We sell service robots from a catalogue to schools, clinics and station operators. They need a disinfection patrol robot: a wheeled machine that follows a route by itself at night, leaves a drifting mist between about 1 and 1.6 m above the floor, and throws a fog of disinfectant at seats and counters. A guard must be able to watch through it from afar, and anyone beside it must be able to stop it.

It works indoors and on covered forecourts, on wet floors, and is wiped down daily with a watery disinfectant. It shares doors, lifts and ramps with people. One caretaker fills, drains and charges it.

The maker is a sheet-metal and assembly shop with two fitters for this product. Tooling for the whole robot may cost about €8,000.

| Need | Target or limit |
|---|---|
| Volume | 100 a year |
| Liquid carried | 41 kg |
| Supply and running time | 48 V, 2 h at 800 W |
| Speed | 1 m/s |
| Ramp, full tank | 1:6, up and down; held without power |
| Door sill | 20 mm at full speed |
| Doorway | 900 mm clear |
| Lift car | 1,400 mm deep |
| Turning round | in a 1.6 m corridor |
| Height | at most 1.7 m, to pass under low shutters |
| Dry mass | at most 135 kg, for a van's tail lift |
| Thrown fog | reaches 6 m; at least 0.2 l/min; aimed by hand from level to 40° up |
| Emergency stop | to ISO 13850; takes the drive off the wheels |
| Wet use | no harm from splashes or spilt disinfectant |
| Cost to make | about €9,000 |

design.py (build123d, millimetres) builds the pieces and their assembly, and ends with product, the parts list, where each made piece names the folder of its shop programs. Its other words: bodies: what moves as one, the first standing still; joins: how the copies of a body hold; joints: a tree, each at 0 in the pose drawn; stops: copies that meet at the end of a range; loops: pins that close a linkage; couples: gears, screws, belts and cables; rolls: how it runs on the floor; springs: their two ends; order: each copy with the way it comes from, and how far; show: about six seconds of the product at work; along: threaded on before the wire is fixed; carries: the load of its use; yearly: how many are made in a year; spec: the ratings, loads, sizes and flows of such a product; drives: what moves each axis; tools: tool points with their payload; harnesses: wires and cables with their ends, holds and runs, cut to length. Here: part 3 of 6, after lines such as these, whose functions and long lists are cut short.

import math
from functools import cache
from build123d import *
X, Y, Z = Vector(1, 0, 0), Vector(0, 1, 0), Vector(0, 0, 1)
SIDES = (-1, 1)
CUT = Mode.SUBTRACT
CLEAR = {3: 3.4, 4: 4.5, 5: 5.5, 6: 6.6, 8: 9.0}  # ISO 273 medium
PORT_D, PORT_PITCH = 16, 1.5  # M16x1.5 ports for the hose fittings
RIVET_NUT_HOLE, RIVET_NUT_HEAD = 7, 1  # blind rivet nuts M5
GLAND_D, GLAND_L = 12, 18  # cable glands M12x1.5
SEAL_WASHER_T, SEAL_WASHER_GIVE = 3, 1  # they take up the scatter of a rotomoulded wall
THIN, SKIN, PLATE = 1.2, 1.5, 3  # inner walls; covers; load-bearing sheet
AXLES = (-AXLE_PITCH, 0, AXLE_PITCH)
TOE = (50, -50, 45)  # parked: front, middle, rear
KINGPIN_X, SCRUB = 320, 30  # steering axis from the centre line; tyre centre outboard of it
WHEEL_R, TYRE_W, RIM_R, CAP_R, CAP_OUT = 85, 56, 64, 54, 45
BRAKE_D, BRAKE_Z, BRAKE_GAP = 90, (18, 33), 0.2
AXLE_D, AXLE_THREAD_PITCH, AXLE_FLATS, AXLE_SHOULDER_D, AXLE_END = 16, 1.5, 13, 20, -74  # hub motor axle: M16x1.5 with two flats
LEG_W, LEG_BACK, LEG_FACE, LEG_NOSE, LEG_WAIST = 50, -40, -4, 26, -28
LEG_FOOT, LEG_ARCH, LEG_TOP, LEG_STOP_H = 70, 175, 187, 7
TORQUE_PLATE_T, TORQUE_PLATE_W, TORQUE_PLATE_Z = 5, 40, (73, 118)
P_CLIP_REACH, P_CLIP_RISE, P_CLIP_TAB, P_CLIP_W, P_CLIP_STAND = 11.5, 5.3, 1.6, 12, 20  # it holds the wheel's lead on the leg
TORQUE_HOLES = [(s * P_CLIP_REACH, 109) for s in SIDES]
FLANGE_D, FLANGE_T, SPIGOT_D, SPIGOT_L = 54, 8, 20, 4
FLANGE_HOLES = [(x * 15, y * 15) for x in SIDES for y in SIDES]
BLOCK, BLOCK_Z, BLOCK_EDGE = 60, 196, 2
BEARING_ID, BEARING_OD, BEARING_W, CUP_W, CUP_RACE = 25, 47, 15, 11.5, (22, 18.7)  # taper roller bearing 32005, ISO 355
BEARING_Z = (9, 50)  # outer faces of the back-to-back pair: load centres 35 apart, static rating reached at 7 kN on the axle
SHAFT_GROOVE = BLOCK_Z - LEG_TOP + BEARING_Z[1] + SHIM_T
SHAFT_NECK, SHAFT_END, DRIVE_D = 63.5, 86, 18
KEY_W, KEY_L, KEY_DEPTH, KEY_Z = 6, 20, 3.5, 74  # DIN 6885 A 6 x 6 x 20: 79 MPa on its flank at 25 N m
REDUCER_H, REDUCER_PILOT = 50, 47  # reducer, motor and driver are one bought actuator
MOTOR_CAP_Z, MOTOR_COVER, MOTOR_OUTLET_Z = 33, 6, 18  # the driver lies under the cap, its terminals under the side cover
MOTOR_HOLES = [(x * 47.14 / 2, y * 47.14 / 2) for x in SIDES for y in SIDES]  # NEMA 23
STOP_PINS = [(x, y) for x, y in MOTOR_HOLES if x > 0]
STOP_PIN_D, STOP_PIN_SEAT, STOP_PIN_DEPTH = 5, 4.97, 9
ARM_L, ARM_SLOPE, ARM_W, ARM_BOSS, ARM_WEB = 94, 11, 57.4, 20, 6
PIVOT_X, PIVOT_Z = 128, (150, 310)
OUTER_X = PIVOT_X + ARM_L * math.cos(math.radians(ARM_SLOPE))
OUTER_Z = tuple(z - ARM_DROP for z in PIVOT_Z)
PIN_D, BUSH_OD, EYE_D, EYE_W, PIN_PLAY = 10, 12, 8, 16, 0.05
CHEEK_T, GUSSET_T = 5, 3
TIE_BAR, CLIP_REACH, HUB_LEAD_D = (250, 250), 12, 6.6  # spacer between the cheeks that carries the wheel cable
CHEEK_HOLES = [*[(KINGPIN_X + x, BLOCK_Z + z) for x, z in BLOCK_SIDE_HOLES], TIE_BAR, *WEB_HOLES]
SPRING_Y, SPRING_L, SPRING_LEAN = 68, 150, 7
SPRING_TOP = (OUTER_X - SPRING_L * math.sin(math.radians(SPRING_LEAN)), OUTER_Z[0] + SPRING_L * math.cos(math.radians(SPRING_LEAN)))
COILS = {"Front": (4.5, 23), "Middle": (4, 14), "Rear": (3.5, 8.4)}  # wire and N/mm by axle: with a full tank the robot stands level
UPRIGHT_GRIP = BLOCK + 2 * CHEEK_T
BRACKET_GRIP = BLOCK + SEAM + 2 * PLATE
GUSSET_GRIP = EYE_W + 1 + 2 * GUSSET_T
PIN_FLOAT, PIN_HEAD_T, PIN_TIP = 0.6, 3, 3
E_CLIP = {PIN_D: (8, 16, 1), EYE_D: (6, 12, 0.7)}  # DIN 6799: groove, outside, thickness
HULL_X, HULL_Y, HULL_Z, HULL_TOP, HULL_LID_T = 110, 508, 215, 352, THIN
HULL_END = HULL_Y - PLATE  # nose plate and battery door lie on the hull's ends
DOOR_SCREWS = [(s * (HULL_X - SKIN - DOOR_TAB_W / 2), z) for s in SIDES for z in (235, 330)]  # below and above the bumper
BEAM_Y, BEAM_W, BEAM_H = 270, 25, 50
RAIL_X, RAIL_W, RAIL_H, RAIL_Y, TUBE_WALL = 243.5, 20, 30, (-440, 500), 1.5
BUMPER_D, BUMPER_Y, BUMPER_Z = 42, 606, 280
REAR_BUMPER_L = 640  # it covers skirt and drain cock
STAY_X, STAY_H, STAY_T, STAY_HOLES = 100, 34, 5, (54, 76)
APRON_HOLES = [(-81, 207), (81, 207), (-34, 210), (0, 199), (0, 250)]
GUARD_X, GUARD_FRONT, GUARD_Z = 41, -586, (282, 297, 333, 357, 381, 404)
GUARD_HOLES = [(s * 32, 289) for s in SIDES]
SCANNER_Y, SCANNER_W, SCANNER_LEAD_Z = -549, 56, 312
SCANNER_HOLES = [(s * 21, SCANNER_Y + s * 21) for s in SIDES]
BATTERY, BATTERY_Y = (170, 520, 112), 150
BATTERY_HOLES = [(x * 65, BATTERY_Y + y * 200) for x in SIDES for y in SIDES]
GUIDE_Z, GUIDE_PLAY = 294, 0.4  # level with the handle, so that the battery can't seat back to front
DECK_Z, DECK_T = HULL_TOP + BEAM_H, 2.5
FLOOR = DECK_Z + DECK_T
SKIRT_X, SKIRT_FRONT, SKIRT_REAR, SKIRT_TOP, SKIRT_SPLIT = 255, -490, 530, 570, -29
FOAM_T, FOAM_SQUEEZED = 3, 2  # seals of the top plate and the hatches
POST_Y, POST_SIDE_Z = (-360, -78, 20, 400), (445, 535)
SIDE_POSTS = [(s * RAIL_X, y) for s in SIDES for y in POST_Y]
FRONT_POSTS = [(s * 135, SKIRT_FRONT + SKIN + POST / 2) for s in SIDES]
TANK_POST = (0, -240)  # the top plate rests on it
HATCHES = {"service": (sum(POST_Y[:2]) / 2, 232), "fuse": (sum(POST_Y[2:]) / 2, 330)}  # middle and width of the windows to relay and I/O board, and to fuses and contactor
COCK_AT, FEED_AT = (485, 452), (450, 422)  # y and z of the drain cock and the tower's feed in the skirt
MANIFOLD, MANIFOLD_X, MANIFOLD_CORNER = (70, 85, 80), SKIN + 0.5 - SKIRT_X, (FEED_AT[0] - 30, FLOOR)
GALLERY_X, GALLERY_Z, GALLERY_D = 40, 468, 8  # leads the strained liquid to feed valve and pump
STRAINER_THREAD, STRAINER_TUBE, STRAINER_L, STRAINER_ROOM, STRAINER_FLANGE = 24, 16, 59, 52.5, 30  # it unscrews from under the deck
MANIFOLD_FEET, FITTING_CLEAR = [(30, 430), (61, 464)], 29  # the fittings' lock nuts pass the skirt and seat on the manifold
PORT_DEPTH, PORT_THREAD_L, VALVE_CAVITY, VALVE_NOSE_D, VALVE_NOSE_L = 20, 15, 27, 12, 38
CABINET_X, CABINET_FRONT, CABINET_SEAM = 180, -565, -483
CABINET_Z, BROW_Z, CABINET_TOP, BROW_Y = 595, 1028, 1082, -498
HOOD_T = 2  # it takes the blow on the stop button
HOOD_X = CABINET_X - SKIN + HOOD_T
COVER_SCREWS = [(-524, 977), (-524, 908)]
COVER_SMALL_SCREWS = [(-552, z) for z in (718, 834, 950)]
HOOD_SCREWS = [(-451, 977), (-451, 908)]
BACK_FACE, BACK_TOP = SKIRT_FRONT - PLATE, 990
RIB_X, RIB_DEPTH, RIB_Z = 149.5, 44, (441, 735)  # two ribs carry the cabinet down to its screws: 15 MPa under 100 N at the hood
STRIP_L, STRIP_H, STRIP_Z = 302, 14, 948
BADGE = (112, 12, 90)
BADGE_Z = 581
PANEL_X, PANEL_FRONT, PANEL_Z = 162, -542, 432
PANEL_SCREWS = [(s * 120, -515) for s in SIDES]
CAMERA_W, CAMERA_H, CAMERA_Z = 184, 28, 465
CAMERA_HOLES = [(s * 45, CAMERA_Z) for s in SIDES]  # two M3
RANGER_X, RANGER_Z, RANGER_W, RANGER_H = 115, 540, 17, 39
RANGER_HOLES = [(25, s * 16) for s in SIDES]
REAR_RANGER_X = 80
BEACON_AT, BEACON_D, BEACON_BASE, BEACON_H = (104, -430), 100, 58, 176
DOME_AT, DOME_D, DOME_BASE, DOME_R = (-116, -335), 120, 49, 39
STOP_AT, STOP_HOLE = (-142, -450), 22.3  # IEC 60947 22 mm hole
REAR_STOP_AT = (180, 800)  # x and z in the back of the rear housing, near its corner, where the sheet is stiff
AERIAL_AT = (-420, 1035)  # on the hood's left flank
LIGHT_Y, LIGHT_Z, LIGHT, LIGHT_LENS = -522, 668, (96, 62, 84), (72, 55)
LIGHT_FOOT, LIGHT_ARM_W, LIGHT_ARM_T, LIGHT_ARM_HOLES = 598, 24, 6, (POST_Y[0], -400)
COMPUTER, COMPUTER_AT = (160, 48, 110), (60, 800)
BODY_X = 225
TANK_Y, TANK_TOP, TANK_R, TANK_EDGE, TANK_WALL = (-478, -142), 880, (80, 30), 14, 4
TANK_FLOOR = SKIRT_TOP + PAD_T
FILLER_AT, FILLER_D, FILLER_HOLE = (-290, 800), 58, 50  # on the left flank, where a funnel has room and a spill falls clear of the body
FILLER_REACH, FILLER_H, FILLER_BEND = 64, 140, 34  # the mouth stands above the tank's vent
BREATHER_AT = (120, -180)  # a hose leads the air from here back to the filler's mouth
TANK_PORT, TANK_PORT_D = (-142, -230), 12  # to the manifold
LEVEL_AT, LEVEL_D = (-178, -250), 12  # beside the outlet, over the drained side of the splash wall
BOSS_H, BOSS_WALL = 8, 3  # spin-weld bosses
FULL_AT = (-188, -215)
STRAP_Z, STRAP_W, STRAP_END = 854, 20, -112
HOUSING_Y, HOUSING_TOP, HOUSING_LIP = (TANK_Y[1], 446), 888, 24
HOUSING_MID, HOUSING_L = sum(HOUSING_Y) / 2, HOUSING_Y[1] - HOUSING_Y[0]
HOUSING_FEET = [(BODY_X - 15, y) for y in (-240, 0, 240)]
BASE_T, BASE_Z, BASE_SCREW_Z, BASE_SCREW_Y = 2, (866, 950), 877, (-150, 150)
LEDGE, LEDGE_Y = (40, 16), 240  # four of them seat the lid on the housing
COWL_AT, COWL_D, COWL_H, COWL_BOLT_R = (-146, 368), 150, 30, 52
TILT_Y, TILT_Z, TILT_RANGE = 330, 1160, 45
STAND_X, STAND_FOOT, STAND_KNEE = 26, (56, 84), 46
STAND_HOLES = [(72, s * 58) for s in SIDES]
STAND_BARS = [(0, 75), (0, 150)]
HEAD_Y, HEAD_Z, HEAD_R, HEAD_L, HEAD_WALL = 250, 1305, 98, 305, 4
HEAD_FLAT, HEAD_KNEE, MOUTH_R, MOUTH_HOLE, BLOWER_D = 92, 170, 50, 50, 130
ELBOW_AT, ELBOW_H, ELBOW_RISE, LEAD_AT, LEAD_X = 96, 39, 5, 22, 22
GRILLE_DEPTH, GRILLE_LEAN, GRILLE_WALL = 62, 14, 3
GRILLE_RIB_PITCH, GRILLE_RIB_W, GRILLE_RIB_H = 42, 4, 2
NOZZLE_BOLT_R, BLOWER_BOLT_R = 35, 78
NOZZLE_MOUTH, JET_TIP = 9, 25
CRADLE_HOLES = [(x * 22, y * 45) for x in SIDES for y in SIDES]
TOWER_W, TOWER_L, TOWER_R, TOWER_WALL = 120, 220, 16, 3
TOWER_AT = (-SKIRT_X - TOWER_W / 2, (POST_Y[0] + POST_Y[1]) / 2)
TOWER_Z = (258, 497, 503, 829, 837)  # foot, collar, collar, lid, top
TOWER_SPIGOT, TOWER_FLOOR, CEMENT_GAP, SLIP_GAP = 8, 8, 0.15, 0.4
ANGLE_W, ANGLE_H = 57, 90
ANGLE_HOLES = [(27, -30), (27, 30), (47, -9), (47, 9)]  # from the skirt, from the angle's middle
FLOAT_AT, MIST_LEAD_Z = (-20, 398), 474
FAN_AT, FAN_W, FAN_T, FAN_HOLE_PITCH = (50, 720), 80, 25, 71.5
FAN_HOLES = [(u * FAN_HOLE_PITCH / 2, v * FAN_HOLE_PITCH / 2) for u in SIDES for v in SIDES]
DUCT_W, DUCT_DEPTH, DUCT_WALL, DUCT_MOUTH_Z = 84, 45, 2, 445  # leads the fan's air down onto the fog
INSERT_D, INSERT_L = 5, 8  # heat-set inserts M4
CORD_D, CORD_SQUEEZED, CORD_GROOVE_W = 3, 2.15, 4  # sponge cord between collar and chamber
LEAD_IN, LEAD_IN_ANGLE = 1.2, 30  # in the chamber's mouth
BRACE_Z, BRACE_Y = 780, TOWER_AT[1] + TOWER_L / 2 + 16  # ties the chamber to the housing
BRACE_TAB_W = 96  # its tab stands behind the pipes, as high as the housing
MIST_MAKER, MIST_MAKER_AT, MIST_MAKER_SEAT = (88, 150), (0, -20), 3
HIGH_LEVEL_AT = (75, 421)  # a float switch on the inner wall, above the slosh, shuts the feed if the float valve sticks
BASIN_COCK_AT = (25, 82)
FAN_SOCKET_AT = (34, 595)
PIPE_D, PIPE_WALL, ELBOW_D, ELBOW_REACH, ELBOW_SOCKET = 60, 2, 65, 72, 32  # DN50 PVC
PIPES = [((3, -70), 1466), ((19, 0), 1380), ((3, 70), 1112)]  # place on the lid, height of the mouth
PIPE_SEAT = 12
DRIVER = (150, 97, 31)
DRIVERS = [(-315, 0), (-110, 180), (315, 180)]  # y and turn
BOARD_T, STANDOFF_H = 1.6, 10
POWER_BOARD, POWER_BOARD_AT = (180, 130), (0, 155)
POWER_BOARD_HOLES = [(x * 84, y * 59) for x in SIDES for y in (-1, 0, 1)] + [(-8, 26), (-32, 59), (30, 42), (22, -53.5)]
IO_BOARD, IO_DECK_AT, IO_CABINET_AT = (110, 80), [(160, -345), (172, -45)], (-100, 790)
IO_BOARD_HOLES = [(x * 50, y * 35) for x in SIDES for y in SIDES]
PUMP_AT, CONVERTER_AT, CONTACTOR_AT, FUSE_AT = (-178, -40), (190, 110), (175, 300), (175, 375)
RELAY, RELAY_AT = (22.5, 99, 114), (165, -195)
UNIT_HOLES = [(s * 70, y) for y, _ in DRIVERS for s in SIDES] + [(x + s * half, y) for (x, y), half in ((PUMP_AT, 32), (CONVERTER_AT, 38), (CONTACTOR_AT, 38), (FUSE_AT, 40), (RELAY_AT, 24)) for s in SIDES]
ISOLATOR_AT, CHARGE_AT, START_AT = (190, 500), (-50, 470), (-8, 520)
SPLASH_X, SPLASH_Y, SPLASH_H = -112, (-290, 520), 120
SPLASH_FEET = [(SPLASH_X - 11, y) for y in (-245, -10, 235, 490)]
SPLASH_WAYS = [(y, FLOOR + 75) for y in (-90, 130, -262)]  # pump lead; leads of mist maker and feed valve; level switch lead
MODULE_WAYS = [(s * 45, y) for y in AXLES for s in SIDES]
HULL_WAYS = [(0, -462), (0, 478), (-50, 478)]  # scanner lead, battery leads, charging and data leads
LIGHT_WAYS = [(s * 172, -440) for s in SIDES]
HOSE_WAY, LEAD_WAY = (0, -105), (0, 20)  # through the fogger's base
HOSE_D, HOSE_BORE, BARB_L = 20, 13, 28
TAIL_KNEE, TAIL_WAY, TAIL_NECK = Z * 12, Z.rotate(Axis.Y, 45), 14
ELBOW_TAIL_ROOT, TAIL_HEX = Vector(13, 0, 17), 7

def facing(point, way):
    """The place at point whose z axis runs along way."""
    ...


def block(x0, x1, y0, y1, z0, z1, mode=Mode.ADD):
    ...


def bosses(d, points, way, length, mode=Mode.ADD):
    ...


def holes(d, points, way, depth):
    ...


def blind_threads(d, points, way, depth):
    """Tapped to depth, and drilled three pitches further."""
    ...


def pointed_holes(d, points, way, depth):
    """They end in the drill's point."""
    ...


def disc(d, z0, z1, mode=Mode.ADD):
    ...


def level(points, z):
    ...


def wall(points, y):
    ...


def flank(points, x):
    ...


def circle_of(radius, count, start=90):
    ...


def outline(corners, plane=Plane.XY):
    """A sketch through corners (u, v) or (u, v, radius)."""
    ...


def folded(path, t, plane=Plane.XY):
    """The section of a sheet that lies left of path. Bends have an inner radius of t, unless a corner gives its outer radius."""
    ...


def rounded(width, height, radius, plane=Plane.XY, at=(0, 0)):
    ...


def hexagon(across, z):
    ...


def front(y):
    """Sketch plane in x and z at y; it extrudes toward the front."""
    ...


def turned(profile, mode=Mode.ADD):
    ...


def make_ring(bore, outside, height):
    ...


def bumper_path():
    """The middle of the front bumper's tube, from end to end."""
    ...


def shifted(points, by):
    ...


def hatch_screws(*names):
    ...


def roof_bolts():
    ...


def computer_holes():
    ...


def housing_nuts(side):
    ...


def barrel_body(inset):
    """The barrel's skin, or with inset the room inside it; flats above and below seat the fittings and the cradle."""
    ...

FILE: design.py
def barrel_nuts():
    """Seats of the rivet nuts for blower, nozzle and cradle, each with the way out of the wall."""
    return ([(p, -Z) for p in level(circle_of(BLOWER_BOLT_R, 4, 45), 0)] + [(p, Z) for p in level(circle_of(NOZZLE_BOLT_R, 3), HEAD_L)]
            + [((x, -HEAD_FLAT, TILT_Y - HEAD_Y + y), -Y) for x, y in CRADLE_HOLES])


def make_fogger_barrel():
    with BuildPart() as barrel:
        add(barrel_body(0))
        add(barrel_body(HEAD_WALL), mode=CUT)
        disc(BLOWER_D + 1, 0, HEAD_WALL, CUT)
        disc(MOUTH_HOLE, HEAD_L - HEAD_WALL, HEAD_L, CUT)
        for seat, way in barrel_nuts():
            holes(RIVET_NUT_HOLE, [seat], -way, HEAD_WALL)
        holes(PORT_D + 0.5, [(0, HEAD_FLAT, ELBOW_AT)], -Y, HEAD_WALL)
        holes(GLAND_D + 0.3, [(-LEAD_X, HEAD_FLAT, LEAD_AT)], -Y, HEAD_WALL)
    return barrel.part


def grille_body(inset):
    """The intake cover's skin: a round rim that draws in to a leaning, rounded face."""
    face = Plane((0, 0, inset - GRILLE_DEPTH), x_dir=X, z_dir=Z.rotate(Axis.X, GRILLE_LEAN))
    middle = Plane((0, 0, 0.4 * inset - 0.55 * GRILLE_DEPTH), x_dir=X, z_dir=Z.rotate(Axis.X, GRILLE_LEAN / 2))
    with BuildPart() as body:
        for plane, radius in ((Plane.XY, HEAD_R - inset), (middle, HEAD_R - 9 - inset), (face, HEAD_R - 27 - 0.6 * inset)):
            with BuildSketch(plane):
                Circle(radius)
        loft()
    return body.part


def make_intake_grille():
    posts = circle_of(BLOWER_BOLT_R, 4, 45)
    with BuildPart() as ribs:
        with Locations((0, 0, -20 - GRILLE_DEPTH)):
            with GridLocations(GRILLE_RIB_PITCH, 0, 3, 1):
                Box(GRILLE_RIB_W, 3 * HEAD_R, 2 * GRILLE_DEPTH)
        add(grille_body(-GRILLE_RIB_H), mode=Mode.INTERSECT)
        add(grille_body(GRILLE_WALL / 2), mode=CUT)
    with BuildPart() as grille:
        add(grille_body(0))
        add(grille_body(GRILLE_WALL), mode=CUT)
        bosses(15, level(posts, -4), -Z, GRILLE_DEPTH)
        add(grille_body(0), mode=Mode.INTERSECT)
        add(ribs.part)
        with BuildSketch(Plane.XY.offset(-20)):  # louvres between upright bars
            for x, width, rows in ((-57, 24, 9), (-21, 36, 13), (21, 36, 13), (57, 24, 9)):
                with Locations((x, 0)):
                    with GridLocations(0, 11, 1, rows):
                        Rectangle(width, 5)
        extrude(amount=-2 * GRILLE_DEPTH, mode=CUT)
        holes(6, level(posts, -4), -Z, GRILLE_WALL)
        holes(10, level(posts, -4 - GRILLE_WALL), -Z, 2 * GRILLE_DEPTH)
    return grille.part


def make_blower():
    """Its flange seats on the rivet nuts of the barrel's rear face, z = 0; air goes in round the motor and out through the middle."""
    r = BLOWER_D / 2
    with BuildPart() as blower:
        turned([(24, 48), (r, 48, 8), (r, -RIVET_NUT_HEAD), (BLOWER_BOLT_R + 7, -RIVET_NUT_HEAD), (BLOWER_BOLT_R + 7, -4), (36, -4), (36, -42, 4), (0, -42),
                (0, 8), (r - 7, 8), (r - 7, 40), (24, 40)])
        holes(14, level(circle_of(47, 8), -4), Z, 12)
        holes(6, level(circle_of(BLOWER_BOLT_R, 4, 45), 0), -Z, 4)
    return blower.part


def make_nozzle():
    """Six vanes swirl the air round the liquid jet."""
    spigot, mouth = MOUTH_HOLE / 2 - 0.3, NOZZLE_MOUTH / 2
    with BuildPart() as nozzle:
        turned([(22, -7), (spigot, -7), (spigot, 0), (NOZZLE_BOLT_R + 7, 0), (NOZZLE_BOLT_R + 7, 4), (27, 4), (25, 16), (7.5, 34), (mouth, 34), (mouth, 32), (22, 15)])
        turned([(0, -18), (2.4, -18), (2.4, -6), (7, 0), (7, 14), (2.6, JET_TIP), (0, JET_TIP)])
        with Locations((0, 0, 7)):
            with PolarLocations(14.5, 6):
                Box(17.5, 1.6, 13, rotation=(30, 0, 0))
        disc(2.5, -18, JET_TIP, CUT)
        holes(6, level(circle_of(NOZZLE_BOLT_R, 3), 0), Z, 4)
    return nozzle.part


def make_brass_elbow():
    """It seats at z = 0; the hose goes on toward x, rising, and a thin tube under it."""
    with BuildPart() as elbow:
        extrude(hexagon(24, 0), ELBOW_H - 11)
        turned([(0, -22), (2.4, -22), (2.4, -12), (PORT_D / 2, -12), (PORT_D / 2, 0), (11, 0), (11, ELBOW_H + 13, 6), (0, ELBOW_H + 13)])
        way = X.rotate(Axis.Y, -ELBOW_RISE)
        bosses(17, [(0, 0, ELBOW_H)], way, 16)
        bosses(HOSE_BORE, [(0, 0, ELBOW_H)], way, 16 + BARB_L)
        disc(3, -22, ELBOW_H + 1, CUT)
        holes(8, [(0, 0, ELBOW_H)], way, 16 + BARB_L)
    return elbow.part


def make_gland(cable):
    """As tightened on its cable."""
    with BuildPart() as gland:
        extrude(hexagon(17, 0), 4)
        turned([(0, -10), (GLAND_D / 2, -10), (GLAND_D / 2, 4), (8, 4), (8, GLAND_L, 4), (0, GLAND_L)])
        disc(cable, -10, GLAND_L, CUT)
    return gland.part


def make_panel_socket():
    with BuildPart() as socket:
        extrude(hexagon(17, 0), 4)
        disc(GLAND_D, -10, 12)
    return socket.part


# ======== Mist tower: about its own middle, heights from the floor
def tower_outline(z, inset=0.0):
    return rounded(TOWER_W - 2 * inset, TOWER_L - 2 * inset, TOWER_R - inset, Plane.XY.offset(z))


def angle_bolts(height):
    return [(TOWER_W / 2 - x, height + z) for x, z in ANGLE_HOLES]


def make_mist_basin():
    with BuildPart() as basin:
        extrude(tower_outline(TOWER_Z[0]), TOWER_Z[1] - TOWER_Z[0])
        extrude(tower_outline(TOWER_Z[0], TOWER_WALL), TOWER_Z[1] - TOWER_Z[0], mode=CUT)
        holes(CLEAR[4], wall(angle_bolts(POST_SIDE_Z[0]), -TOWER_L / 2), Y, TOWER_L)
        holes(PORT_D + 0.5, wall([FLOAT_AT], TOWER_L / 2), -Y, TOWER_WALL)
        holes(GLAND_D + 0.3, flank([(0, MIST_LEAD_Z), HIGH_LEVEL_AT], TOWER_W / 2), -X, TOWER_WALL)
    return basin.part


def make_mist_chamber():
    with BuildPart() as chamber:
        extrude(tower_outline(TOWER_Z[2]), TOWER_Z[3] - TOWER_Z[2])
        extrude(tower_outline(TOWER_Z[2], TOWER_WALL), TOWER_Z[3] - TOWER_Z[2], mode=CUT)
        extrude(tower_outline(TOWER_Z[2], TOWER_WALL - LEAD_IN), 2 * LEAD_IN, taper=LEAD_IN_ANGLE, mode=CUT)
        holes(CLEAR[4], flank(shifted(FAN_HOLES, FAN_AT), TOWER_W / 2), -X, TOWER_WALL)
        holes(11, flank(shifted(circle_of(30, 12) + circle_of(15, 6), FAN_AT), TOWER_W / 2), -X, TOWER_WALL)  # air inlet
        holes(CLEAR[4], wall(angle_bolts(BRACE_Z)[:2], TOWER_L / 2), -Y, TOWER_WALL)
        holes(GLAND_D + 0.3, wall([FAN_SOCKET_AT], -TOWER_L / 2), Y, TOWER_WALL)
    return chamber.part


def mist_maker_seat():
    return rounded(MIST_MAKER[0] + 1, MIST_MAKER[1] + 1, 8.5, Plane.XY.offset(TOWER_FLOOR), MIST_MAKER_AT)


def make_basin_floor():
    with BuildPart() as floor:
        extrude(tower_outline(0, TOWER_WALL + CEMENT_GAP), TOWER_FLOOR)
        extrude(mist_maker_seat(), -MIST_MAKER_SEAT, mode=CUT)
        holes(PORT_D, level([BASIN_COCK_AT], 0), Z, TOWER_FLOOR)
    return floor.part


def make_tower_collar():
    with BuildPart() as collar:
        band = TOWER_Z[2] - TOWER_Z[1]
        extrude(tower_outline(0), band)
        extrude(tower_outline(-TOWER_SPIGOT, TOWER_WALL + CEMENT_GAP), TOWER_SPIGOT)
        extrude(tower_outline(band, TOWER_WALL + SLIP_GAP), TOWER_SPIGOT)
        groove = band + (TOWER_SPIGOT - CORD_GROOVE_W) / 2
        extrude(tower_outline(groove) - tower_outline(groove, TOWER_WALL + CORD_SQUEEZED), CORD_GROOVE_W, dir=Z, mode=CUT)
        extrude(tower_outline(-TOWER_SPIGOT, TOWER_WALL + 6), band + 2 * TOWER_SPIGOT, mode=CUT)
    return collar.part


def make_collar_ring():
    path = tower_outline(0, TOWER_WALL + CORD_SQUEEZED - CORD_D / 2).wire()
    with BuildPart() as ring:
        with BuildSketch(Plane(path @ 0, z_dir=path % 0)):
            Circle(CORD_D / 2)
        sweep(path=path)
    return ring.part


def make_chamber_brace():
    """Its heel lies in the corner between the housing's flank (x = 0) and the tower's rear end (y = 0)."""
    gap, screw = SKIRT_X - BODY_X, BRACE_Y - TOWER_AT[1] - TOWER_L / 2
    near, far, top = -gap - (TOWER_W - BRACE_TAB_W) / 2, -gap - (TOWER_W + BRACE_TAB_W) / 2, HOUSING_TOP - BRACE_Z
    with BuildPart() as brace:
        extrude(folded([(-gap - 40, 0), (0, 0), (0, screw + 10)], PLATE), ANGLE_H / 2, both=True)
        extrude(outline([(near, ANGLE_H / 2 - 8), (near, top, 6), (far, top, 6), (far, ANGLE_H / 2 - 8, 6)], Plane.XZ), -PLATE)
        holes(CLEAR[4], [(-gap - x, 0, z) for x, z in ANGLE_HOLES[:2]], Y, PLATE)
        holes(5.5, [(0, screw, z) for _, z in ANGLE_HOLES[:2]], -X, PLATE)
    return brace.part


def make_tower_lid():
    with BuildPart() as lid:
        rim = TOWER_Z[4] - TOWER_Z[3]
        extrude(tower_outline(0), rim)
        extrude(tower_outline(0, TOWER_WALL + CEMENT_GAP), -TOWER_SPIGOT)
        holes(PIPE_D + 0.1, level([at for at, _ in PIPES], rim), -Z, PIPE_SEAT)
        holes(PIPE_D - 2 * PIPE_WALL, level([at for at, _ in PIPES], rim), -Z, rim + TOWER_SPIGOT)
    return lid.part


def pipe_length(k):
    return PIPES[k][1] - ELBOW_REACH + ELBOW_SOCKET - TOWER_Z[4] + PIPE_SEAT


def make_tall_pipe():
    return make_ring(PIPE_D - 2 * PIPE_WALL, PIPE_D, pipe_length(0))


def make_middle_pipe():
    return make_ring(PIPE_D - 2 * PIPE_WALL, PIPE_D, pipe_length(1))


def make_short_pipe():
    return make_ring(PIPE_D - 2 * PIPE_WALL, PIPE_D, pipe_length(2))


def make_pipe_elbow():
    """About the crossing of its two axes: one socket opens down, the other toward +y."""
    bend = ELBOW_REACH - ELBOW_SOCKET
    with BuildPart() as elbow:
        with BuildSketch(Plane.XY.offset(-bend)):
            Circle(ELBOW_D / 2 - 1.5)
            Circle(PIPE_D / 2 - PIPE_WALL, mode=CUT)
        revolve(axis=Axis((0, bend, -bend), -X), revolution_arc=90)
        for way in (-Z, Y):
            bosses(ELBOW_D, [way * bend], way, ELBOW_SOCKET)
            bosses(ELBOW_D + 3, [way * ELBOW_REACH], -way, 4)
            with Locations(facing(way * (bend + ELBOW_SOCKET / 2), way)):
                with PolarLocations(ELBOW_D / 2, 20, start_angle=9):
                    Box(1.4, 2, ELBOW_SOCKET - 6)  # ribs
            holes(PIPE_D + 0.1, [way * bend], way, ELBOW_SOCKET)
    return elbow.part


def make_tower_angle():
    """Its heel lies in the corner between the skirt (x = 0) and the tower's end (y = 0)."""
    screw = POST_Y[0] - TOWER_AT[1] + TOWER_L / 2
    with BuildPart() as angle:
        extrude(folded([(0, screw - 12), (0, 0), (-ANGLE_W, 0)], PLATE), ANGLE_H / 2, both=True)
        holes(CLEAR[4], [(-x, 0, z) for x, z in ANGLE_HOLES], -Y, PLATE)
        holes(7, [(0, screw, 0)], -X, PLATE)
    return angle.part


def make_mist_maker():
    with BuildPart() as maker:
        extrude(rounded(*MIST_MAKER, 8), 34)
        holes(24, [(x * 20, y * 45, 34) for x in SIDES for y in (-1, 0, 1)], -Z, 5)
    return maker.part


def make_float_valve():
    """z points out through the wall, whose inner face is z = 0; y is up. The float rides upright under the valve, clear of the mist maker's discs."""
    with BuildPart() as valve:
        turned([(0, -38), (12, -38), (12, 0), (PORT_D / 2, 0), (PORT_D / 2, 12), (HOSE_BORE / 2, 12), (HOSE_BORE / 2, 12 + BARB_L), (0, 12 + BARB_L)])
        bosses(6, [(0, 0, -30)], -Y, 24)
        bosses(40, [(0, -22, -30)], -Y, 36)
        disc(8, -14, 12 + BARB_L, CUT)
        holes(6, [(0, 0, -7)], -Y, 13)
    return valve.part


def make_float_switch():
    """z points out through the wall, whose inner face is z = 0."""
    with BuildPart() as switch:
        turned([(0, -52), (8, -52, 2), (8, -22), (4, -22), (4, -4), (10, -4), (10, 0), (GLAND_D / 2, 0), (GLAND_D / 2, 13), (0, 13)])
    return switch.part


def make_fan():
    with BuildPart() as fan:
        extrude(rounded(FAN_W, FAN_W, 4), FAN_T)
        disc(FAN_W - 4, 0, FAN_T, CUT)
        disc(32, 0, FAN_T - 1)
        for turn in (0, 90):
            Box(FAN_W - 2, 4, 2, rotation=(0, 0, turn), align=(Align.CENTER, Align.CENTER, Align.MIN))
        with Locations((0, 0, 13)):
            with PolarLocations(25, 7):
                Box(22, 1.2, 20, rotation=(45, 0, 0))
        holes(CLEAR[4], level(FAN_HOLES, 0), Z, FAN_T)
    return fan.part


def make_air_duct():
    """It lies on the fan's outlet at z = 0, y up, and opens downward."""
    top, mouth = DUCT_W / 2, DUCT_MOUTH_Z - FAN_AT[1]
    with BuildPart() as duct:
        extrude(rounded(DUCT_W, DUCT_DEPTH, 3, front(top), (0, DUCT_DEPTH / 2)), top - mouth)
        extrude(rounded(DUCT_W - 2 * DUCT_WALL, DUCT_DEPTH - 2 * DUCT_WALL, 1, front(top - DUCT_WALL), (0, DUCT_DEPTH / 2)), top - mouth, mode=CUT)
        disc(FAN_W - 4, 0, DUCT_WALL, CUT)
        bosses(11, level(FAN_HOLES, 1), Z, INSERT_L + 3)
        holes(INSERT_D, level(FAN_HOLES, 0), Z, INSERT_L + 2)
    return duct.part

# ======== Plumbing and electrics inside the skirt
def make_manifold():
    """x runs in from the skirt. The tank's hose and the drain cock meet outside the strainer; from inside it a gallery leads past the feed valve to the pump."""
    width, length, height = MANIFOLD
    y0, z0 = MANIFOLD_CORNER
    with BuildPart() as manifold:
        block(0, width, y0, y0 + length, z0, z0 + height)
        for mouth, way, d, depth, thread in manifold_bores():
            pointed_holes(d, [mouth], way, depth)
            if thread:
                holes(thread, [mouth], way, PORT_THREAD_L)
        blind_threads(5, level(MANIFOLD_FEET, z0), Z, 16)
    return manifold.part


def manifold_mouths():
    """Of the gallery, the valve's cavity and the strainer's chamber."""
    (_, _, height), (y0, z0) = MANIFOLD, MANIFOLD_CORNER
    return (GALLERY_X, y0, GALLERY_Z), (GALLERY_X, FEED_AT[0], z0 + height), (GALLERY_X, COCK_AT[0], z0)


def manifold_bores():
    """Mouth, way in, diameter, depth and thread."""
    (gallery, cavity, chamber), core = manifold_mouths(), PORT_D - PORT_PITCH
    return [(gallery, Y, GALLERY_D, COCK_AT[0] - gallery[1], None), (gallery, Y, core, PORT_DEPTH, PORT_D),
            (chamber, Z, STRAINER_TUBE, GALLERY_Z + GALLERY_D / 2 + 1 - FLOOR, None), (chamber, Z, STRAINER_THREAD - PORT_PITCH, STRAINER_ROOM, STRAINER_THREAD),
            (cavity, -Z, VALVE_NOSE_D, cavity[2] - FEED_AT[1], None), (cavity, -Z, core, VALVE_CAVITY, PORT_D),
            ((MANIFOLD[0], *COCK_AT), -X, core, PORT_DEPTH - 1.5, PORT_D), ((0, *COCK_AT), X, core, GALLERY_X - 11.5, PORT_D), ((0, *FEED_AT), X, core, GALLERY_X + 4, PORT_D)]


def make_strainer():
    """An O-ring seals its nose in the manifold; the mesh in its windows is left off"""
    nose, neck = STRAINER_TUBE / 2, -12
    with BuildPart() as strainer:
        extrude(hexagon(19, 3), 8)
        turned([(0, neck), (nose - 1.5, neck), (nose - 1.5, -STRAINER_L), (nose, -STRAINER_L), (nose, neck), (STRAINER_THREAD / 2, neck), (STRAINER_THREAD / 2, 0),
                (STRAINER_FLANGE / 2, 0), (STRAINER_FLANGE / 2, 3), (0, 3)])
        block(-nose, nose, -3.5, 3.5, 1 - STRAINER_ROOM, neck - 3, CUT)
        block(-3.5, 3.5, -nose, nose, 1 - STRAINER_ROOM, neck - 3, CUT)
    return strainer.part


def make_suction_tail():
    with BuildPart() as tail:
        extrude(hexagon(22, 0), TAIL_HEX)
        disc(PORT_D, -12, 0)
        disc(HOSE_BORE, 0, TAIL_HEX + BARB_L)
        disc(8, -12, TAIL_HEX + BARB_L, CUT)
    return tail.part


def make_feed_valve():
    """A cartridge, drawn open: in at its side, out at its nose, which an O-ring seals in the manifold."""
    with BuildPart() as valve:
        extrude(hexagon(22, 0), 8)
        turned([(0, -VALVE_NOSE_L), (VALVE_NOSE_D / 2, -VALVE_NOSE_L), (VALVE_NOSE_D / 2, -VALVE_CAVITY - 2), (5, -VALVE_CAVITY), (5, -12), (PORT_D / 2, -12), (PORT_D / 2, 8), (11, 8), (11, 44, 2), (0, 44)])
        side_port = GALLERY_Z - MANIFOLD_CORNER[1] - MANIFOLD[2]
        disc(7, -VALVE_NOSE_L, side_port + 4, CUT)
        holes(6.8, [(0, -6, side_port)], Y, 12)
    return valve.part


def make_hose_tail():
    with BuildPart() as tail:
        extrude(hexagon(22, 0), TAIL_HEX)
        turned([(0, -12), (PORT_D / 2, -12), (PORT_D / 2, 0), (10, 0), (10, 22, 5), (0, 22)])
        bosses(16, [TAIL_KNEE], TAIL_WAY, TAIL_NECK)
        bosses(HOSE_BORE, [TAIL_KNEE], TAIL_WAY, TAIL_NECK + BARB_L)
        disc(9, -12, TAIL_KNEE.Z + 4, CUT)
        holes(7.5, [TAIL_KNEE], TAIL_WAY, TAIL_NECK + BARB_L)
    return tail.part


def make_elbow_tail():
    """The hose goes on toward x."""
    with BuildPart() as tail:
        extrude(hexagon(22, 0), 5)
        disc(PORT_D, -12, 0)
        block(-9, ELBOW_TAIL_ROOT.X, -9, 9, 5, 26)
        bosses(HOSE_BORE, [ELBOW_TAIL_ROOT], X, BARB_L)
        disc(8, -12, 22, CUT)
        holes(7.5, [Z * ELBOW_TAIL_ROOT.Z], X, ELBOW_TAIL_ROOT.X + BARB_L)
    return tail.part


def make_hose_clip():
    """An ear clip together with the end of hose that it squeezes on a barb"""
    with BuildPart() as clip:
        disc(HOSE_D, 0, BARB_L)
        disc(HOSE_D + 1, 10, 17)
        block(-3, 3, 0, HOSE_D / 2 + 3, 10, 17)
        disc(HOSE_BORE - 1, 0, BARB_L, CUT)
    return clip.part


def make_drain_cock():
    """z points out of the skirt, y up."""
    with BuildPart() as cock:
        extrude(hexagon(24, 0), 5)  # lock nut
        extrude(hexagon(24, 6), 29)
        disc(PORT_D, -12, 6)
        bosses(14, [(0, 0, 24)], -Y, 24)
        bosses(11, [(0, 0, 16)], Y, 22)
        block(-20, 20, 22, 27, 10, 22)
        disc(8, -12, 8, CUT)
        holes(8, [(0, -24, 24)], Y, 24)
    return cock.part


def foot_plate(half, length):
    """The flange of a unit that two M4 screws hold on the deck."""
    extrude(rounded(2 * half + 12, length, 3), PLATE)
    holes(CLEAR[4], [(s * half, 0, 0) for s in SIDES], Z, PLATE)


def make_pump():
    with BuildPart() as pump:
        foot_plate(32, 50)
        block(-22, 22, -50, -10, PLATE, 50)
        bosses(40, [(0, -10, 24)], Y, 68)
        bosses(HOSE_BORE, [(0, -50, 26)], -Y, BARB_L)
        bosses(HOSE_BORE, [(0, -30, 50)], Z, BARB_L)
        holes(6, [(0, -27, 26)], -Y, 23 + BARB_L)
        holes(6, [(0, -30, 26)], Z, 24 + BARB_L)
    return pump.part


def make_wheel_driver():
    with BuildPart() as driver:
        foot_plate(70, DRIVER[1])
        extrude(rounded(DRIVER[0] - 22, DRIVER[1], 3), DRIVER[2])
        for x, y, width in ((-45, -30, 28), (45, -30, 28), (0, 30, 32)):
            block(x - width / 2, x + width / 2, y - 7, y + 7, DRIVER[2], DRIVER[2] + 4)  # sockets: two wheels; supply, CAN and enable
    return driver.part


def make_converter():
    with BuildPart() as converter:
        foot_plate(38, 30)
        block(-31, 31, -37, 37, 0, 32)
        with Locations((0, 0, 32)):
            with GridLocations(8, 0, 7, 1):
                Box(4.5, 74, 14, mode=CUT)
    return converter.part


def make_contactor():
    with BuildPart() as contactor:
        foot_plate(38, 24)
        disc(58, 0, 58)
        bosses(6, [(0, s * 14, 58) for s in SIDES], Z, 12)
    return contactor.part


def make_safety_relay():
    with BuildPart() as relay:
        foot_plate(24, 35)
        extrude(rounded(*RELAY[:2], 1.5), RELAY[2])
    return relay.part


def make_fuse_holder():
    with BuildPart() as holder:
        foot_plate(40, 28)
        block(-33, 33, -14, 14, 0, 18)
        block(-10, 10, -8, 8, 18, 27)
        bosses(6, [(s * 23, 0, 18) for s in SIDES], Z, 12)
    return holder.part


def make_isolator():
    """z points out through the skirt, whose inner face is z = 0."""
    with BuildPart() as isolator:
        disc(52, -34, 0)
        disc(22, 0, 14)
        block(-9, 9, -4, 4, 14, 38)
        bosses(6, [(s * 15, 0, -34) for s in SIDES], -Z, 12)
    return isolator.part


def make_charging_socket():
    """It goes in from behind, lead and all: z points out through the skirt, whose inner face is z = 0."""
    with BuildPart() as socket:
        extrude(hexagon(20, 0), -4)
        disc(PORT_D, -10, 12)
    return socket.part


def bare_board(size, mounting):
    with BuildPart() as board:
        extrude(rounded(*size, 3), BOARD_T)
        holes(3.2, level(mounting, 0), Z, BOARD_T)
    return board.part


def make_power_board():
    return bare_board(POWER_BOARD, POWER_BOARD_HOLES)


def make_io_board():
    return bare_board(IO_BOARD, IO_BOARD_HOLES)


# ======== Where each copy stands
def frame_at(point, x_dir, z_dir):
    return Plane(point, x_dir, z_dir).location


def spots(points, way):
    return [facing(p, way) for p in points]


def within(frames, *places):
    return [frame * place for frame in frames for place in places]


def both_flanks(points, x):
    return [facing((s * x, y, z), s * X) for s in SIDES for y, z in points]


HOME, ABOUT_FACE, OVER = Location(), Rot(0, 0, 180), Rot(180, 0, 0)
CORNERS = [(side, y, toe) for y, toe in zip(AXLES, TOE) for side in SIDES]
MODULES = range(len(CORNERS))
LABELS = [f"{axle} {side}" for axle in ("front", "middle", "rear") for side in ("right", "left")]
STEER = [-side * toe for side, _, toe in CORNERS]
SPRING_SIDE = [side if y > 0 else -side for side, y, _ in CORNERS]
STATIONS = [Pos(0, y) * (HOME if side > 0 else ABOUT_FACE) for side, y, _ in CORNERS]
BLOCKS = within(STATIONS, Pos(KINGPIN_X, 0, BLOCK_Z))
LEGS = [at * Pos(KINGPIN_X, 0) * Rot(0, 0, turn) for at, turn in zip(STATIONS, STEER)]
SHAFTS = within(LEGS, Pos(0, 0, LEG_TOP))
WHEELS = within(LEGS, Pos(SCRUB, 0, WHEEL_R) * Rot(0, 90, 0))
TORQUE_PLATES = within(LEGS, frame_at((LEG_WAIST, 0, 0), -Y, -X))
CLIP_STANDS = within(TORQUE_PLATES, Pos(*TORQUE_HOLES[1], TORQUE_PLATE_T))
CONES = within(BLOCKS, Pos(0, 0, BEARING_Z[0]), Pos(0, 0, BEARING_Z[1]) * OVER)
ARMS = within(STATIONS, *[Pos(PIVOT_X, 0, z) * Rot(90, 0, -ARM_SLOPE) for z in PIVOT_Z])
DAMPERS = [at * Pos(OUTER_X, s * SPRING_Y, OUTER_Z[0]) * Rot(0, -SPRING_LEAN, 0) for at, s in zip(STATIONS, SPRING_SIDE)]
HULL_ENDS = [HOME, ABOUT_FACE]
TOWER = Pos(*TOWER_AT)
HEAD = frame_at((0, HEAD_Y, HEAD_Z), -X, Y)
HOUSINGS = within([Pos(0, HOUSING_MID)], HOME, ABOUT_FACE)
STANDS = within([Pos(0, TILT_Y, BASE_Z[1])], HOME, ABOUT_FACE)
KNOB_SEAT = facing((-STAND_X - PLATE, TILT_Y, TILT_Z), -X)
LIGHTS = [Pos(s * RAIL_X, LIGHT_Y, LIGHT_FOOT) for s in SIDES]
RANGERS = [frame_at((s * x, y, RANGER_Z), s * X, way) for x, y, way in ((RANGER_X, PANEL_FRONT + SKIN, -Y), (REAR_RANGER_X, SKIRT_REAR - SKIN, Y)) for s in SIDES]
ANGLES = [Pos(-SKIRT_X, TOWER_AT[1] + s * TOWER_L / 2, POST_SIDE_Z[0]) * (OVER if s > 0 else HOME) for s in SIDES]
BRACE = Pos(-BODY_X, TOWER_AT[1] + TOWER_L / 2, BRACE_Z)
FAN = TOWER * frame_at((TOWER_W / 2 - TOWER_WALL, *FAN_AT), -Y, -X)
FLOAT_SWITCH = TOWER * facing((TOWER_W / 2 - TOWER_WALL, *HIGH_LEVEL_AT), X)
FLOAT = TOWER * frame_at((FLOAT_AT[0], TOWER_L / 2 - TOWER_WALL, FLOAT_AT[1]), -X, Y)
ISOLATOR = frame_at((ISOLATOR_AT[0], SKIRT_REAR - SKIN, ISOLATOR_AT[1]), -X, Y)
CHARGE = frame_at((CHARGE_AT[0], SKIRT_REAR - SKIN, CHARGE_AT[1]), -X, Y)
START, AERIAL = frame_at((SKIRT_X, *START_AT), Y, X), facing((HOOD_X, *AERIAL_AT), X)
STOP_SEATS = [Pos(*STOP_AT, CABINET_TOP), frame_at((REAR_STOP_AT[0], HOUSING_Y[1], REAR_STOP_AT[1]), -X, Y)]
COMPUTER_SEAT = frame_at((COMPUTER_AT[0], BACK_FACE, COMPUTER_AT[1]), X, -Y)
POWER_SEAT = Pos(*POWER_BOARD_AT, FLOOR)
IO_SEATS = [Pos(*IO_DECK_AT[0], FLOOR), frame_at((IO_CABINET_AT[0], BACK_FACE, IO_CABINET_AT[1]), X, -Y), Pos(*IO_DECK_AT[1], FLOOR)]
BOARD_POSTS = within([POWER_SEAT], *[Pos(*p) for p in POWER_BOARD_HOLES]) + within(IO_SEATS[::2] + IO_SEATS[1:2], *[Pos(*p) for p in IO_BOARD_HOLES])
BRASS_ELBOW = Pos(0, HEAD_Y + ELBOW_AT, HEAD_Z + HEAD_FLAT) * Rot(0, 0, -90)
NOZZLE = HEAD * Pos(0, 0, HEAD_L + RIVET_NUT_HEAD)
FOGGER_SOCKET = Pos(LEAD_X, HEAD_Y + LEAD_AT, HEAD_Z + HEAD_FLAT)
BASIN_GLAND = TOWER * facing((TOWER_W / 2, 0, MIST_LEAD_Z), X)
UNDER_WALL = facing((0, 0, SEAL_WASHER_GIVE - HEAD_WALL), -Z)
FAN_SOCKET = TOWER * facing((FAN_SOCKET_AT[0], -TOWER_L / 2, FAN_SOCKET_AT[1]), -Y)
BUMPER_SEAT, BUMPER_POINTS = Pos(0, -BUMPER_Y, BUMPER_Z), bumper_path()
MANIFOLD_SEAT, FILLER = Pos(MANIFOLD_X, 0), Pos(BODY_X, *FILLER_AT)
LEVEL_BOSSES = [facing((*LEVEL_AT, TANK_FLOOR), -Z), Pos(*FULL_AT, TANK_TOP)]


def pivots(x, heights, start, run=0.0, side=1):
    """Places on pins that go in from each module's spring side, or the other; start is the head's distance from the module's middle."""
    return [at * facing((x, side * s * (start - run), z), -side * s * Y) for at, s in zip(STATIONS, SPRING_SIDE) for z in heights]


PLACES = {
    "Hull": [HOME],
    "Hull lid": [Pos(0, 0, HULL_TOP)],
    "Arm bracket": STATIONS,
    "Bracket brace": STATIONS,
    "Spring gusset": [at * Pos(0, s * SPRING_Y + k * (GUSSET_GRIP - GUSSET_T) / 2) * Rot(90, 0, 0) for at, s in zip(STATIONS, SPRING_SIDE) for k in SIDES],
    "Cross beam": [Pos(0, s * BEAM_Y, HULL_TOP + BEAM_H / 2) for s in SIDES],
    "Side rail": [Pos(s * RAIL_X, 0, DECK_Z - RAIL_H / 2) for s in SIDES],
    "Rail plug": [frame_at((s * RAIL_X, y, DECK_Z - RAIL_H / 2), X, k * Y) for s in SIDES for y, k in zip(RAIL_Y, SIDES)],
    "Nose plate": [HOME],
    "Battery door": [ABOUT_FACE],
    "Door tab": [Pos(x, HULL_END) for x, _ in DOOR_SCREWS[::2]],
    "Battery guide": [Pos(0, 0, GUIDE_Z) * Rot(0, turn, 0) for turn in (180, 0)],
    "End plate screw": spots(wall(DOOR_SCREWS, HULL_Y), Y),
    "End plate nut": spots(wall(DOOR_SCREWS, HULL_END - PLATE), -Y),
    "Bumper nut": within(HULL_ENDS, *spots([(s * x, PLATE - HULL_Y, BUMPER_Z) for s in SIDES for x in STAY_HOLES], Y)),
    "Nose nut": spots(wall(APRON_HOLES + GUARD_HOLES, PLATE - HULL_Y), Y),
    "Battery": [Pos(0, BATTERY_Y, HULL_Z + SKIN)],
    "Battery screw": spots(level(BATTERY_HOLES, HULL_Z), -Z),
    "Apron": [HOME],
    "Apron screw": spots(wall(APRON_HOLES, -HULL_Y - SKIN), -Y),
    "Scanner guard": [HOME],
    "Guard screw": spots(wall(GUARD_HOLES, -HULL_Y - 4), -Y),
    "Laser scanner": [Pos(0, SCANNER_Y, GUARD_Z[1] + 3)],
    "Scanner screw": spots(level(SCANNER_HOLES, GUARD_Z[1]), -Z),
    "Front bumper": [BUMPER_SEAT],
    "Rear bumper": [facing((-REAR_BUMPER_L / 2, BUMPER_Y, BUMPER_Z), X)],
    "Bumper stay": within(within(HULL_ENDS, Pos(0, -HULL_Y, BUMPER_Z)), HOME, Rot(0, 180, 0)),
    "Bumper plug": [BUMPER_SEAT * facing(BUMPER_POINTS[a], BUMPER_POINTS[a] - BUMPER_POINTS[b]) for a, b in ((0, 1), (3, 2))] + [facing((s * REAR_BUMPER_L / 2, BUMPER_Y, BUMPER_Z), s * X) for s in SIDES],
    "Bumper screw": within(HULL_ENDS, *spots([(s * x, -HULL_Y - STAY_T, BUMPER_Z) for s in SIDES for x in STAY_HOLES], -Y)),

    "Suspension arm": ARMS,
    "Arm bush": within(ARMS, *[facing((x, 0, s * ARM_W / 2), s * Z) for x in (0, ARM_L) for s in SIDES]),
    "Inner pin": pivots(PIVOT_X, PIVOT_Z, BRACKET_GRIP / 2, side=-1),
    "Inner pin clip": pivots(PIVOT_X, PIVOT_Z, BRACKET_GRIP / 2, BRACKET_GRIP + PIN_FLOAT, side=-1),
    "Outer pin": pivots(OUTER_X, OUTER_Z[1:], UPRIGHT_GRIP / 2),
    "Damper pin": pivots(OUTER_X, OUTER_Z[:1], UPRIGHT_GRIP / 2),
    "Outer pin clip": pivots(OUTER_X, OUTER_Z, UPRIGHT_GRIP / 2, UPRIGHT_GRIP + PIN_FLOAT),
    "Damper pin clip": pivots(OUTER_X, OUTER_Z[:1], SPRING_Y + (EYE_W + PIN_FLOAT) / 2 + E_CLIP[EYE_D][2]),
    "Eye pin": pivots(SPRING_TOP[0], SPRING_TOP[1:], SPRING_Y + GUSSET_GRIP / 2),
    "Eye pin clip": pivots(SPRING_TOP[0], SPRING_TOP[1:], SPRING_Y + GUSSET_GRIP / 2, GUSSET_GRIP + PIN_FLOAT),
    **{f"{axle} {part}": DAMPERS[2 * k:2 * k + 2] for k, axle in enumerate(COILS) for part in ("damper body", "damper rod", "coil spring")},
    "Upright cheek": within(STATIONS, *[Pos(0, y) * Rot(90, 0, 0) for y in (-BLOCK / 2, UPRIGHT_GRIP / 2)]),
    "Upright web": STATIONS,
    **{name: within(STATIONS, frame_at((TIE_BAR[0], 0, TIE_BAR[1]), X, Y)) for name in ("Cheek spacer", "Lead clip")},
    "Cheek screw": within(STATIONS, *[facing((x, s * UPRIGHT_GRIP / 2, z), s * Y) for s in SIDES for x, z in CHEEK_HOLES]),
    "Steering block": BLOCKS,
    "Stop pin": within(BLOCKS, *spots(level(STOP_PINS, STOP_PIN_DEPTH), -Z)),
    "Bearing outer ring": CONES,
    "Bearing inner ring": CONES,
    "Bearing shim": within(BLOCKS, Pos(0, 0, BEARING_Z[1])),
    "Bore circlip": within(CONES, Pos(0, 0, BEARING_W)),
    "Shaft seal": BLOCKS,
    "Steering shaft": SHAFTS,
    "Shaft circlip": within(SHAFTS, Pos(0, 0, SHAFT_GROOVE)),
    "Shaft key": within(SHAFTS, Pos(DRIVE_D / 2 - KEY_DEPTH, 0, KEY_Z)),
    "Flange screw": within(SHAFTS, *spots(level(FLANGE_HOLES, FLANGE_T - 5), Z)),
    "Reducer case": within(BLOCKS, Pos(0, 0, BLOCK)),
    "Reducer carrier": within(LEGS, Pos(0, 0, BLOCK_Z + BLOCK)),
    "Reducer sun": within(BLOCKS, Pos(0, 0, BLOCK)),
    "Steering motor": within(BLOCKS, Pos(0, 0, BLOCK + REDUCER_H)),
    "Steering rotor": within(BLOCKS, Pos(0, 0, BLOCK + REDUCER_H)),
    "Steering driver": within(BLOCKS, Pos(0, 0, BLOCK + REDUCER_H + MOTOR_CAP_Z)),
    "Motor screw": within(BLOCKS, *spots(level(MOTOR_HOLES, BLOCK + REDUCER_H + 5), Z)),
    "Wheel leg": LEGS,
    "Torque plate": TORQUE_PLATES,
    "Torque plate screw": within(TORQUE_PLATES, Pos(*TORQUE_HOLES[0], TORQUE_PLATE_T)),
    "Axle nut": within(TORQUE_PLATES, Pos(0, WHEEL_R, TORQUE_PLATE_T)),
    "P-clip spacer": CLIP_STANDS,
    **{name: within(CLIP_STANDS, Pos(0, 0, P_CLIP_STAND)) for name in ("P-clip", "P-clip liner")},
    "P-clip screw": within(CLIP_STANDS, Pos(0, 0, P_CLIP_STAND + P_CLIP_TAB)),
    **{name: WHEELS for name in ("Tyre", "Hub shell", "Hub cover", "Hub magnets", "Hub stator", "Hub winding", "Hub Hall board", "Hub brake")},
    "Hub brake disc": within(WHEELS, Pos(0, 0, BRAKE_Z[1] + BRAKE_GAP)),
    "Hub lead bush": within(WHEELS, Pos(0, 0, AXLE_END)),
    "Hub cover bearing": within(WHEELS, Pos(0, 0, -27)),
    "Hub shell bearing": within(WHEELS, Pos(0, 0, 22)),

    "Deck": [HOME],
    "Deck grommet": spots(level(HULL_WAYS + LIGHT_WAYS, FLOOR), Z),
    "Module grommet": spots(level(MODULE_WAYS, FLOOR), Z),
    "Hull grommet": spots(level(HULL_WAYS, HULL_TOP), Z),
    "Post": [Pos(x, y, FLOOR) for x, y in SIDE_POSTS] + [Pos(x, y, FLOOR) * Rot(0, 0, 90) for x, y in [*FRONT_POSTS, TANK_POST]],
    "Rail screw": spots(level(SIDE_POSTS, DECK_Z - TUBE_WALL), -Z),
    "Front post screw": spots(level([*FRONT_POSTS, TANK_POST], DECK_Z), -Z),
    "Wheel driver": [Pos(0, y, FLOOR) * Rot(0, 0, turn) for y, turn in DRIVERS],
    "Pump": [Pos(*PUMP_AT, FLOOR) * ABOUT_FACE],
    "Converter": [Pos(*CONVERTER_AT, FLOOR)],
    "Contactor": [Pos(*CONTACTOR_AT, FLOOR)],
    "Safety relay": [Pos(*RELAY_AT, FLOOR)],
    "Main fuse": [Pos(*FUSE_AT, FLOOR)],
    "Unit screw": spots(level(UNIT_HOLES, FLOOR + PLATE), Z),
    "Unit nut": spots(level(UNIT_HOLES + SPLASH_FEET, DECK_Z), -Z),
    "Splash wall": [HOME],
    "Splash wall screw": spots(level(SPLASH_FEET, FLOOR + THIN), Z),
    "Splash wall grommet": spots(flank(SPLASH_WAYS, SPLASH_X), X),
    "Board standoff": BOARD_POSTS,
    "Board screw": within(BOARD_POSTS, Pos(0, 0, STANDOFF_H + BOARD_T)),
    "Power board": within([POWER_SEAT], Pos(0, 0, STANDOFF_H)),
    "IO board": within(IO_SEATS, Pos(0, 0, STANDOFF_H)),
    "Front skirt": [HOME],
    "Rear skirt": [HOME],
    **{name: [HOME] for name in ("Service hatch", "Service hatch gasket", "Fuse hatch", "Fuse hatch gasket")},
    "Hatch screw": spots(flank(hatch_screws(*HATCHES), SKIRT_X + FOAM_SQUEEZED + SKIN), X),
    "Hatch spacer": spots(flank(hatch_screws(*HATCHES), SKIRT_X), X),
    "Hatch nut": spots(flank(hatch_screws(*HATCHES), SKIRT_X - SKIN), -X),
    "Skirt screw": (spots([(-SKIRT_X, y, POST_SIDE_Z[1]) for y in POST_Y[:2]], -X) + spots([(SKIRT_X, y, z) for y in POST_Y[:2] for z in POST_SIDE_Z], X)
                    + both_flanks([(y, z) for y in POST_Y[2:] for z in POST_SIDE_Z], SKIRT_X)),
    "Isolator": [ISOLATOR],
    "Isolator nut": [ISOLATOR * Pos(0, 0, SKIN)],
    "Charging socket": [CHARGE],
    "Charging socket nut": [CHARGE * Pos(0, 0, SKIN)],
    "Start button": [START],
    "Start button nut": [START * OVER * Pos(0, 0, SKIN)],
    "Manifold": [MANIFOLD_SEAT],
    "Manifold screw": within([MANIFOLD_SEAT], *spots(level(MANIFOLD_FEET, DECK_Z), -Z)),
    "Suction tail": [MANIFOLD_SEAT * facing(manifold_mouths()[0], -Y)],
    "Strainer": [MANIFOLD_SEAT * facing(manifold_mouths()[2], -Z)],
    "Feed valve": [MANIFOLD_SEAT * Pos(manifold_mouths()[1])],
    "Elbow tail": [frame_at((MANIFOLD_X + MANIFOLD[0], *COCK_AT), -Y, X), Pos(*BREATHER_AT, TANK_TOP + BOSS_H)],
    "Hose tail": [frame_at((MANIFOLD_X, *FEED_AT), -Y.rotate(Axis.X, 15), -X)],
    "Drain cock": [frame_at((MANIFOLD_X, *COCK_AT), -Y, -X), TOWER * frame_at((*BASIN_COCK_AT, TOWER_Z[0]), -Y, -Z)],
    "Top plate": [HOME],
    "Rim seal": [HOME],
    "Tank pad": [HOME],
    "Opening kerb": [HOME],
    "Top plate screw": spots(level([p for p in SIDE_POSTS if p[1] != POST_Y[0]] + FRONT_POSTS, SKIRT_TOP), Z),
    "Light arm": [Pos(s * RAIL_X, 0) for s in SIDES],
    "Light arm screw": spots([(s * RAIL_X, y, SKIRT_TOP + LIGHT_ARM_T) for s in SIDES for y in LIGHT_ARM_HOLES], Z),
    "Light arm nut": spots([(s * RAIL_X, LIGHT_ARM_HOLES[1], SKIRT_TOP - PLATE) for s in SIDES], -Z),
    "Work light": LIGHTS,
    "Work light lens": within(LIGHTS, frame_at((0, 5 - LIGHT[1] / 2, LIGHT_Z - LIGHT_FOOT), X, -Y)),
    "Light nut": within(LIGHTS, facing((0, 0, -LIGHT_ARM_T), -Z)),

    "Cabinet back": [HOME],
    "Cabinet rib": [Pos(s * RIB_X, 0) for s in SIDES],
    "Cabinet cheek": [Pos(s * (CABINET_X - SKIN - PLATE / 2), 0) for s in SIDES],
    "Cabinet screw": spots([(x, BACK_FACE, z) for x, _ in FRONT_POSTS for z in POST_SIDE_Z], -Y),
    "Computer": [COMPUTER_SEAT],
    "Computer screw": within([COMPUTER_SEAT], *spots(level(computer_holes(), PLATE), Z)),
    "Cabinet nut": within([COMPUTER_SEAT], *spots(level(computer_holes(), -PLATE), -Z)) + spots(level(PANEL_SCREWS, PANEL_Z + SKIN + PLATE), Z),
    "Cover nut": within(both_flanks(COVER_SCREWS + HOOD_SCREWS, CABINET_X - SKIN - PLATE), OVER),
    "Depth camera": [frame_at((0, BACK_FACE, CAMERA_Z), X, -Y)],
    "Camera screw": spots(wall(CAMERA_HOLES, SKIRT_FRONT), Y),
    "Camera panel": [HOME],
    "Panel screw": spots(level(PANEL_SCREWS, PANEL_Z), -Z),
    "Range sensor": RANGERS,
    "Sensor screw": within(RANGERS, *spots(level(RANGER_HOLES, SKIN), Z)),
    "Front cover": [HOME],
    "Cover screw": both_flanks(COVER_SCREWS, CABINET_X),
    "Cover edge screw": both_flanks(COVER_SMALL_SCREWS, CABINET_X),
    "LED strip": [frame_at((0, CABINET_FRONT + SKIN, STRIP_Z), X, -Y)],
    "Badge": [frame_at((0, CABINET_FRONT, BADGE_Z + BADGE[2] / 2), X, -Y)],
    "Hood": [HOME],
    **{name: [Pos(0, CABINET_SEAM, CABINET_TOP - HOOD_T)] for name in ("Roof gutter", "Roof seal")},
    "Hood screw": both_flanks(HOOD_SCREWS, HOOD_X),
    "Beacon base": [Pos(*BEACON_AT, CABINET_TOP)],
    "Beacon lens": [Pos(*BEACON_AT, CABINET_TOP)],
    "Dome camera": [Pos(*DOME_AT, CABINET_TOP)],
    "Camera dome": [Pos(*DOME_AT, CABINET_TOP + DOME_BASE)],
    "Roof screw": spots(level(roof_bolts(), CABINET_TOP - HOOD_T), -Z),
    "Stop plate": STOP_SEATS,
    "Emergency stop button body": within(STOP_SEATS, Pos(0, 0, PLATE)),
    "Emergency stop button head": within(STOP_SEATS, Pos(0, 0, PLATE)),
    "Emergency stop button nut": [facing((*STOP_AT, CABINET_TOP - HOOD_T), -Z), facing((REAR_STOP_AT[0], HOUSING_Y[1] - THIN, REAR_STOP_AT[1]), -Y)],
    "Aerial": [AERIAL],
    "Aerial nut": [AERIAL * OVER * Pos(0, 0, HOOD_T)],

    "Tank": [HOME],
    "Filler neck": [FILLER],
    "Filler cap": [FILLER * Pos(FILLER_REACH, 0, FILLER_H)],
    "Filler basket": [FILLER * Pos(FILLER_REACH, 0, FILLER_H)],
    "Breather boss": [Pos(*BREATHER_AT, TANK_TOP)],
    "Tank outlet": [facing((*TANK_PORT, TANK_FLOOR), -Z)],
    "Level boss": LEVEL_BOSSES,
    "Level switch": within(LEVEL_BOSSES, Pos(0, 0, BOSS_H)),
    "Tank strap": [HOME],
    "Strap screw": both_flanks([(STRAP_END, STRAP_Z)], BODY_X + 1.2),
    "Left housing half": HOUSINGS[:1],
    "Right housing half": HOUSINGS[1:],
    "Housing nut": [at * spot for at, side in zip(HOUSINGS, (1, -1)) for spot in spots(flank(housing_nuts(side), BODY_X - THIN), -X)],
    "Housing screw": within(HOUSINGS, *spots(level(HOUSING_FEET, SKIRT_TOP + THIN), Z)),
    "Top plate nut": within(HOUSINGS, *spots(level(HOUSING_FEET, SKIRT_TOP - PLATE), -Z)),
    "Fogger base": [Pos(0, HOUSING_MID)],
    "Lid ledge": [Pos(s * (BODY_X - PLATE / 2), HOUSING_MID + k * LEDGE_Y, HOUSING_TOP) for s in SIDES for k in SIDES],
    "Base screw": both_flanks([(HOUSING_MID + y, BASE_SCREW_Z) for y in BASE_SCREW_Y], BODY_X + BASE_T),
    "Base grommet": spots(level([HOSE_WAY], BASE_Z[1]), Z),
    "Vent cowl": [Pos(*COWL_AT, BASE_Z[1])],
    "Vent filter": [Pos(*COWL_AT, BASE_Z[1])],
    "Cowl screw": spots(level(shifted(circle_of(COWL_BOLT_R, 3), COWL_AT), BASE_Z[1] - BASE_T), -Z),
    "Fogger stand": STANDS,
    "Stand screw": within(STANDS, *spots(level(STAND_HOLES, PLATE), Z)),
    "Stand nut": within(STANDS, *spots(level(STAND_HOLES, -BASE_T), -Z)),
    "Stand spacer": within(STANDS[:1], *spots(flank(STAND_BARS, 0), X)),
    "Stand spacer screw": within(STANDS, *spots(flank(STAND_BARS, STAND_X + PLATE), X)),
    **{name: [at] for name, at in zip(("Friction washer", "Neck friction washer"), both_flanks([(TILT_Y, TILT_Z)], STAND_X - 2))},
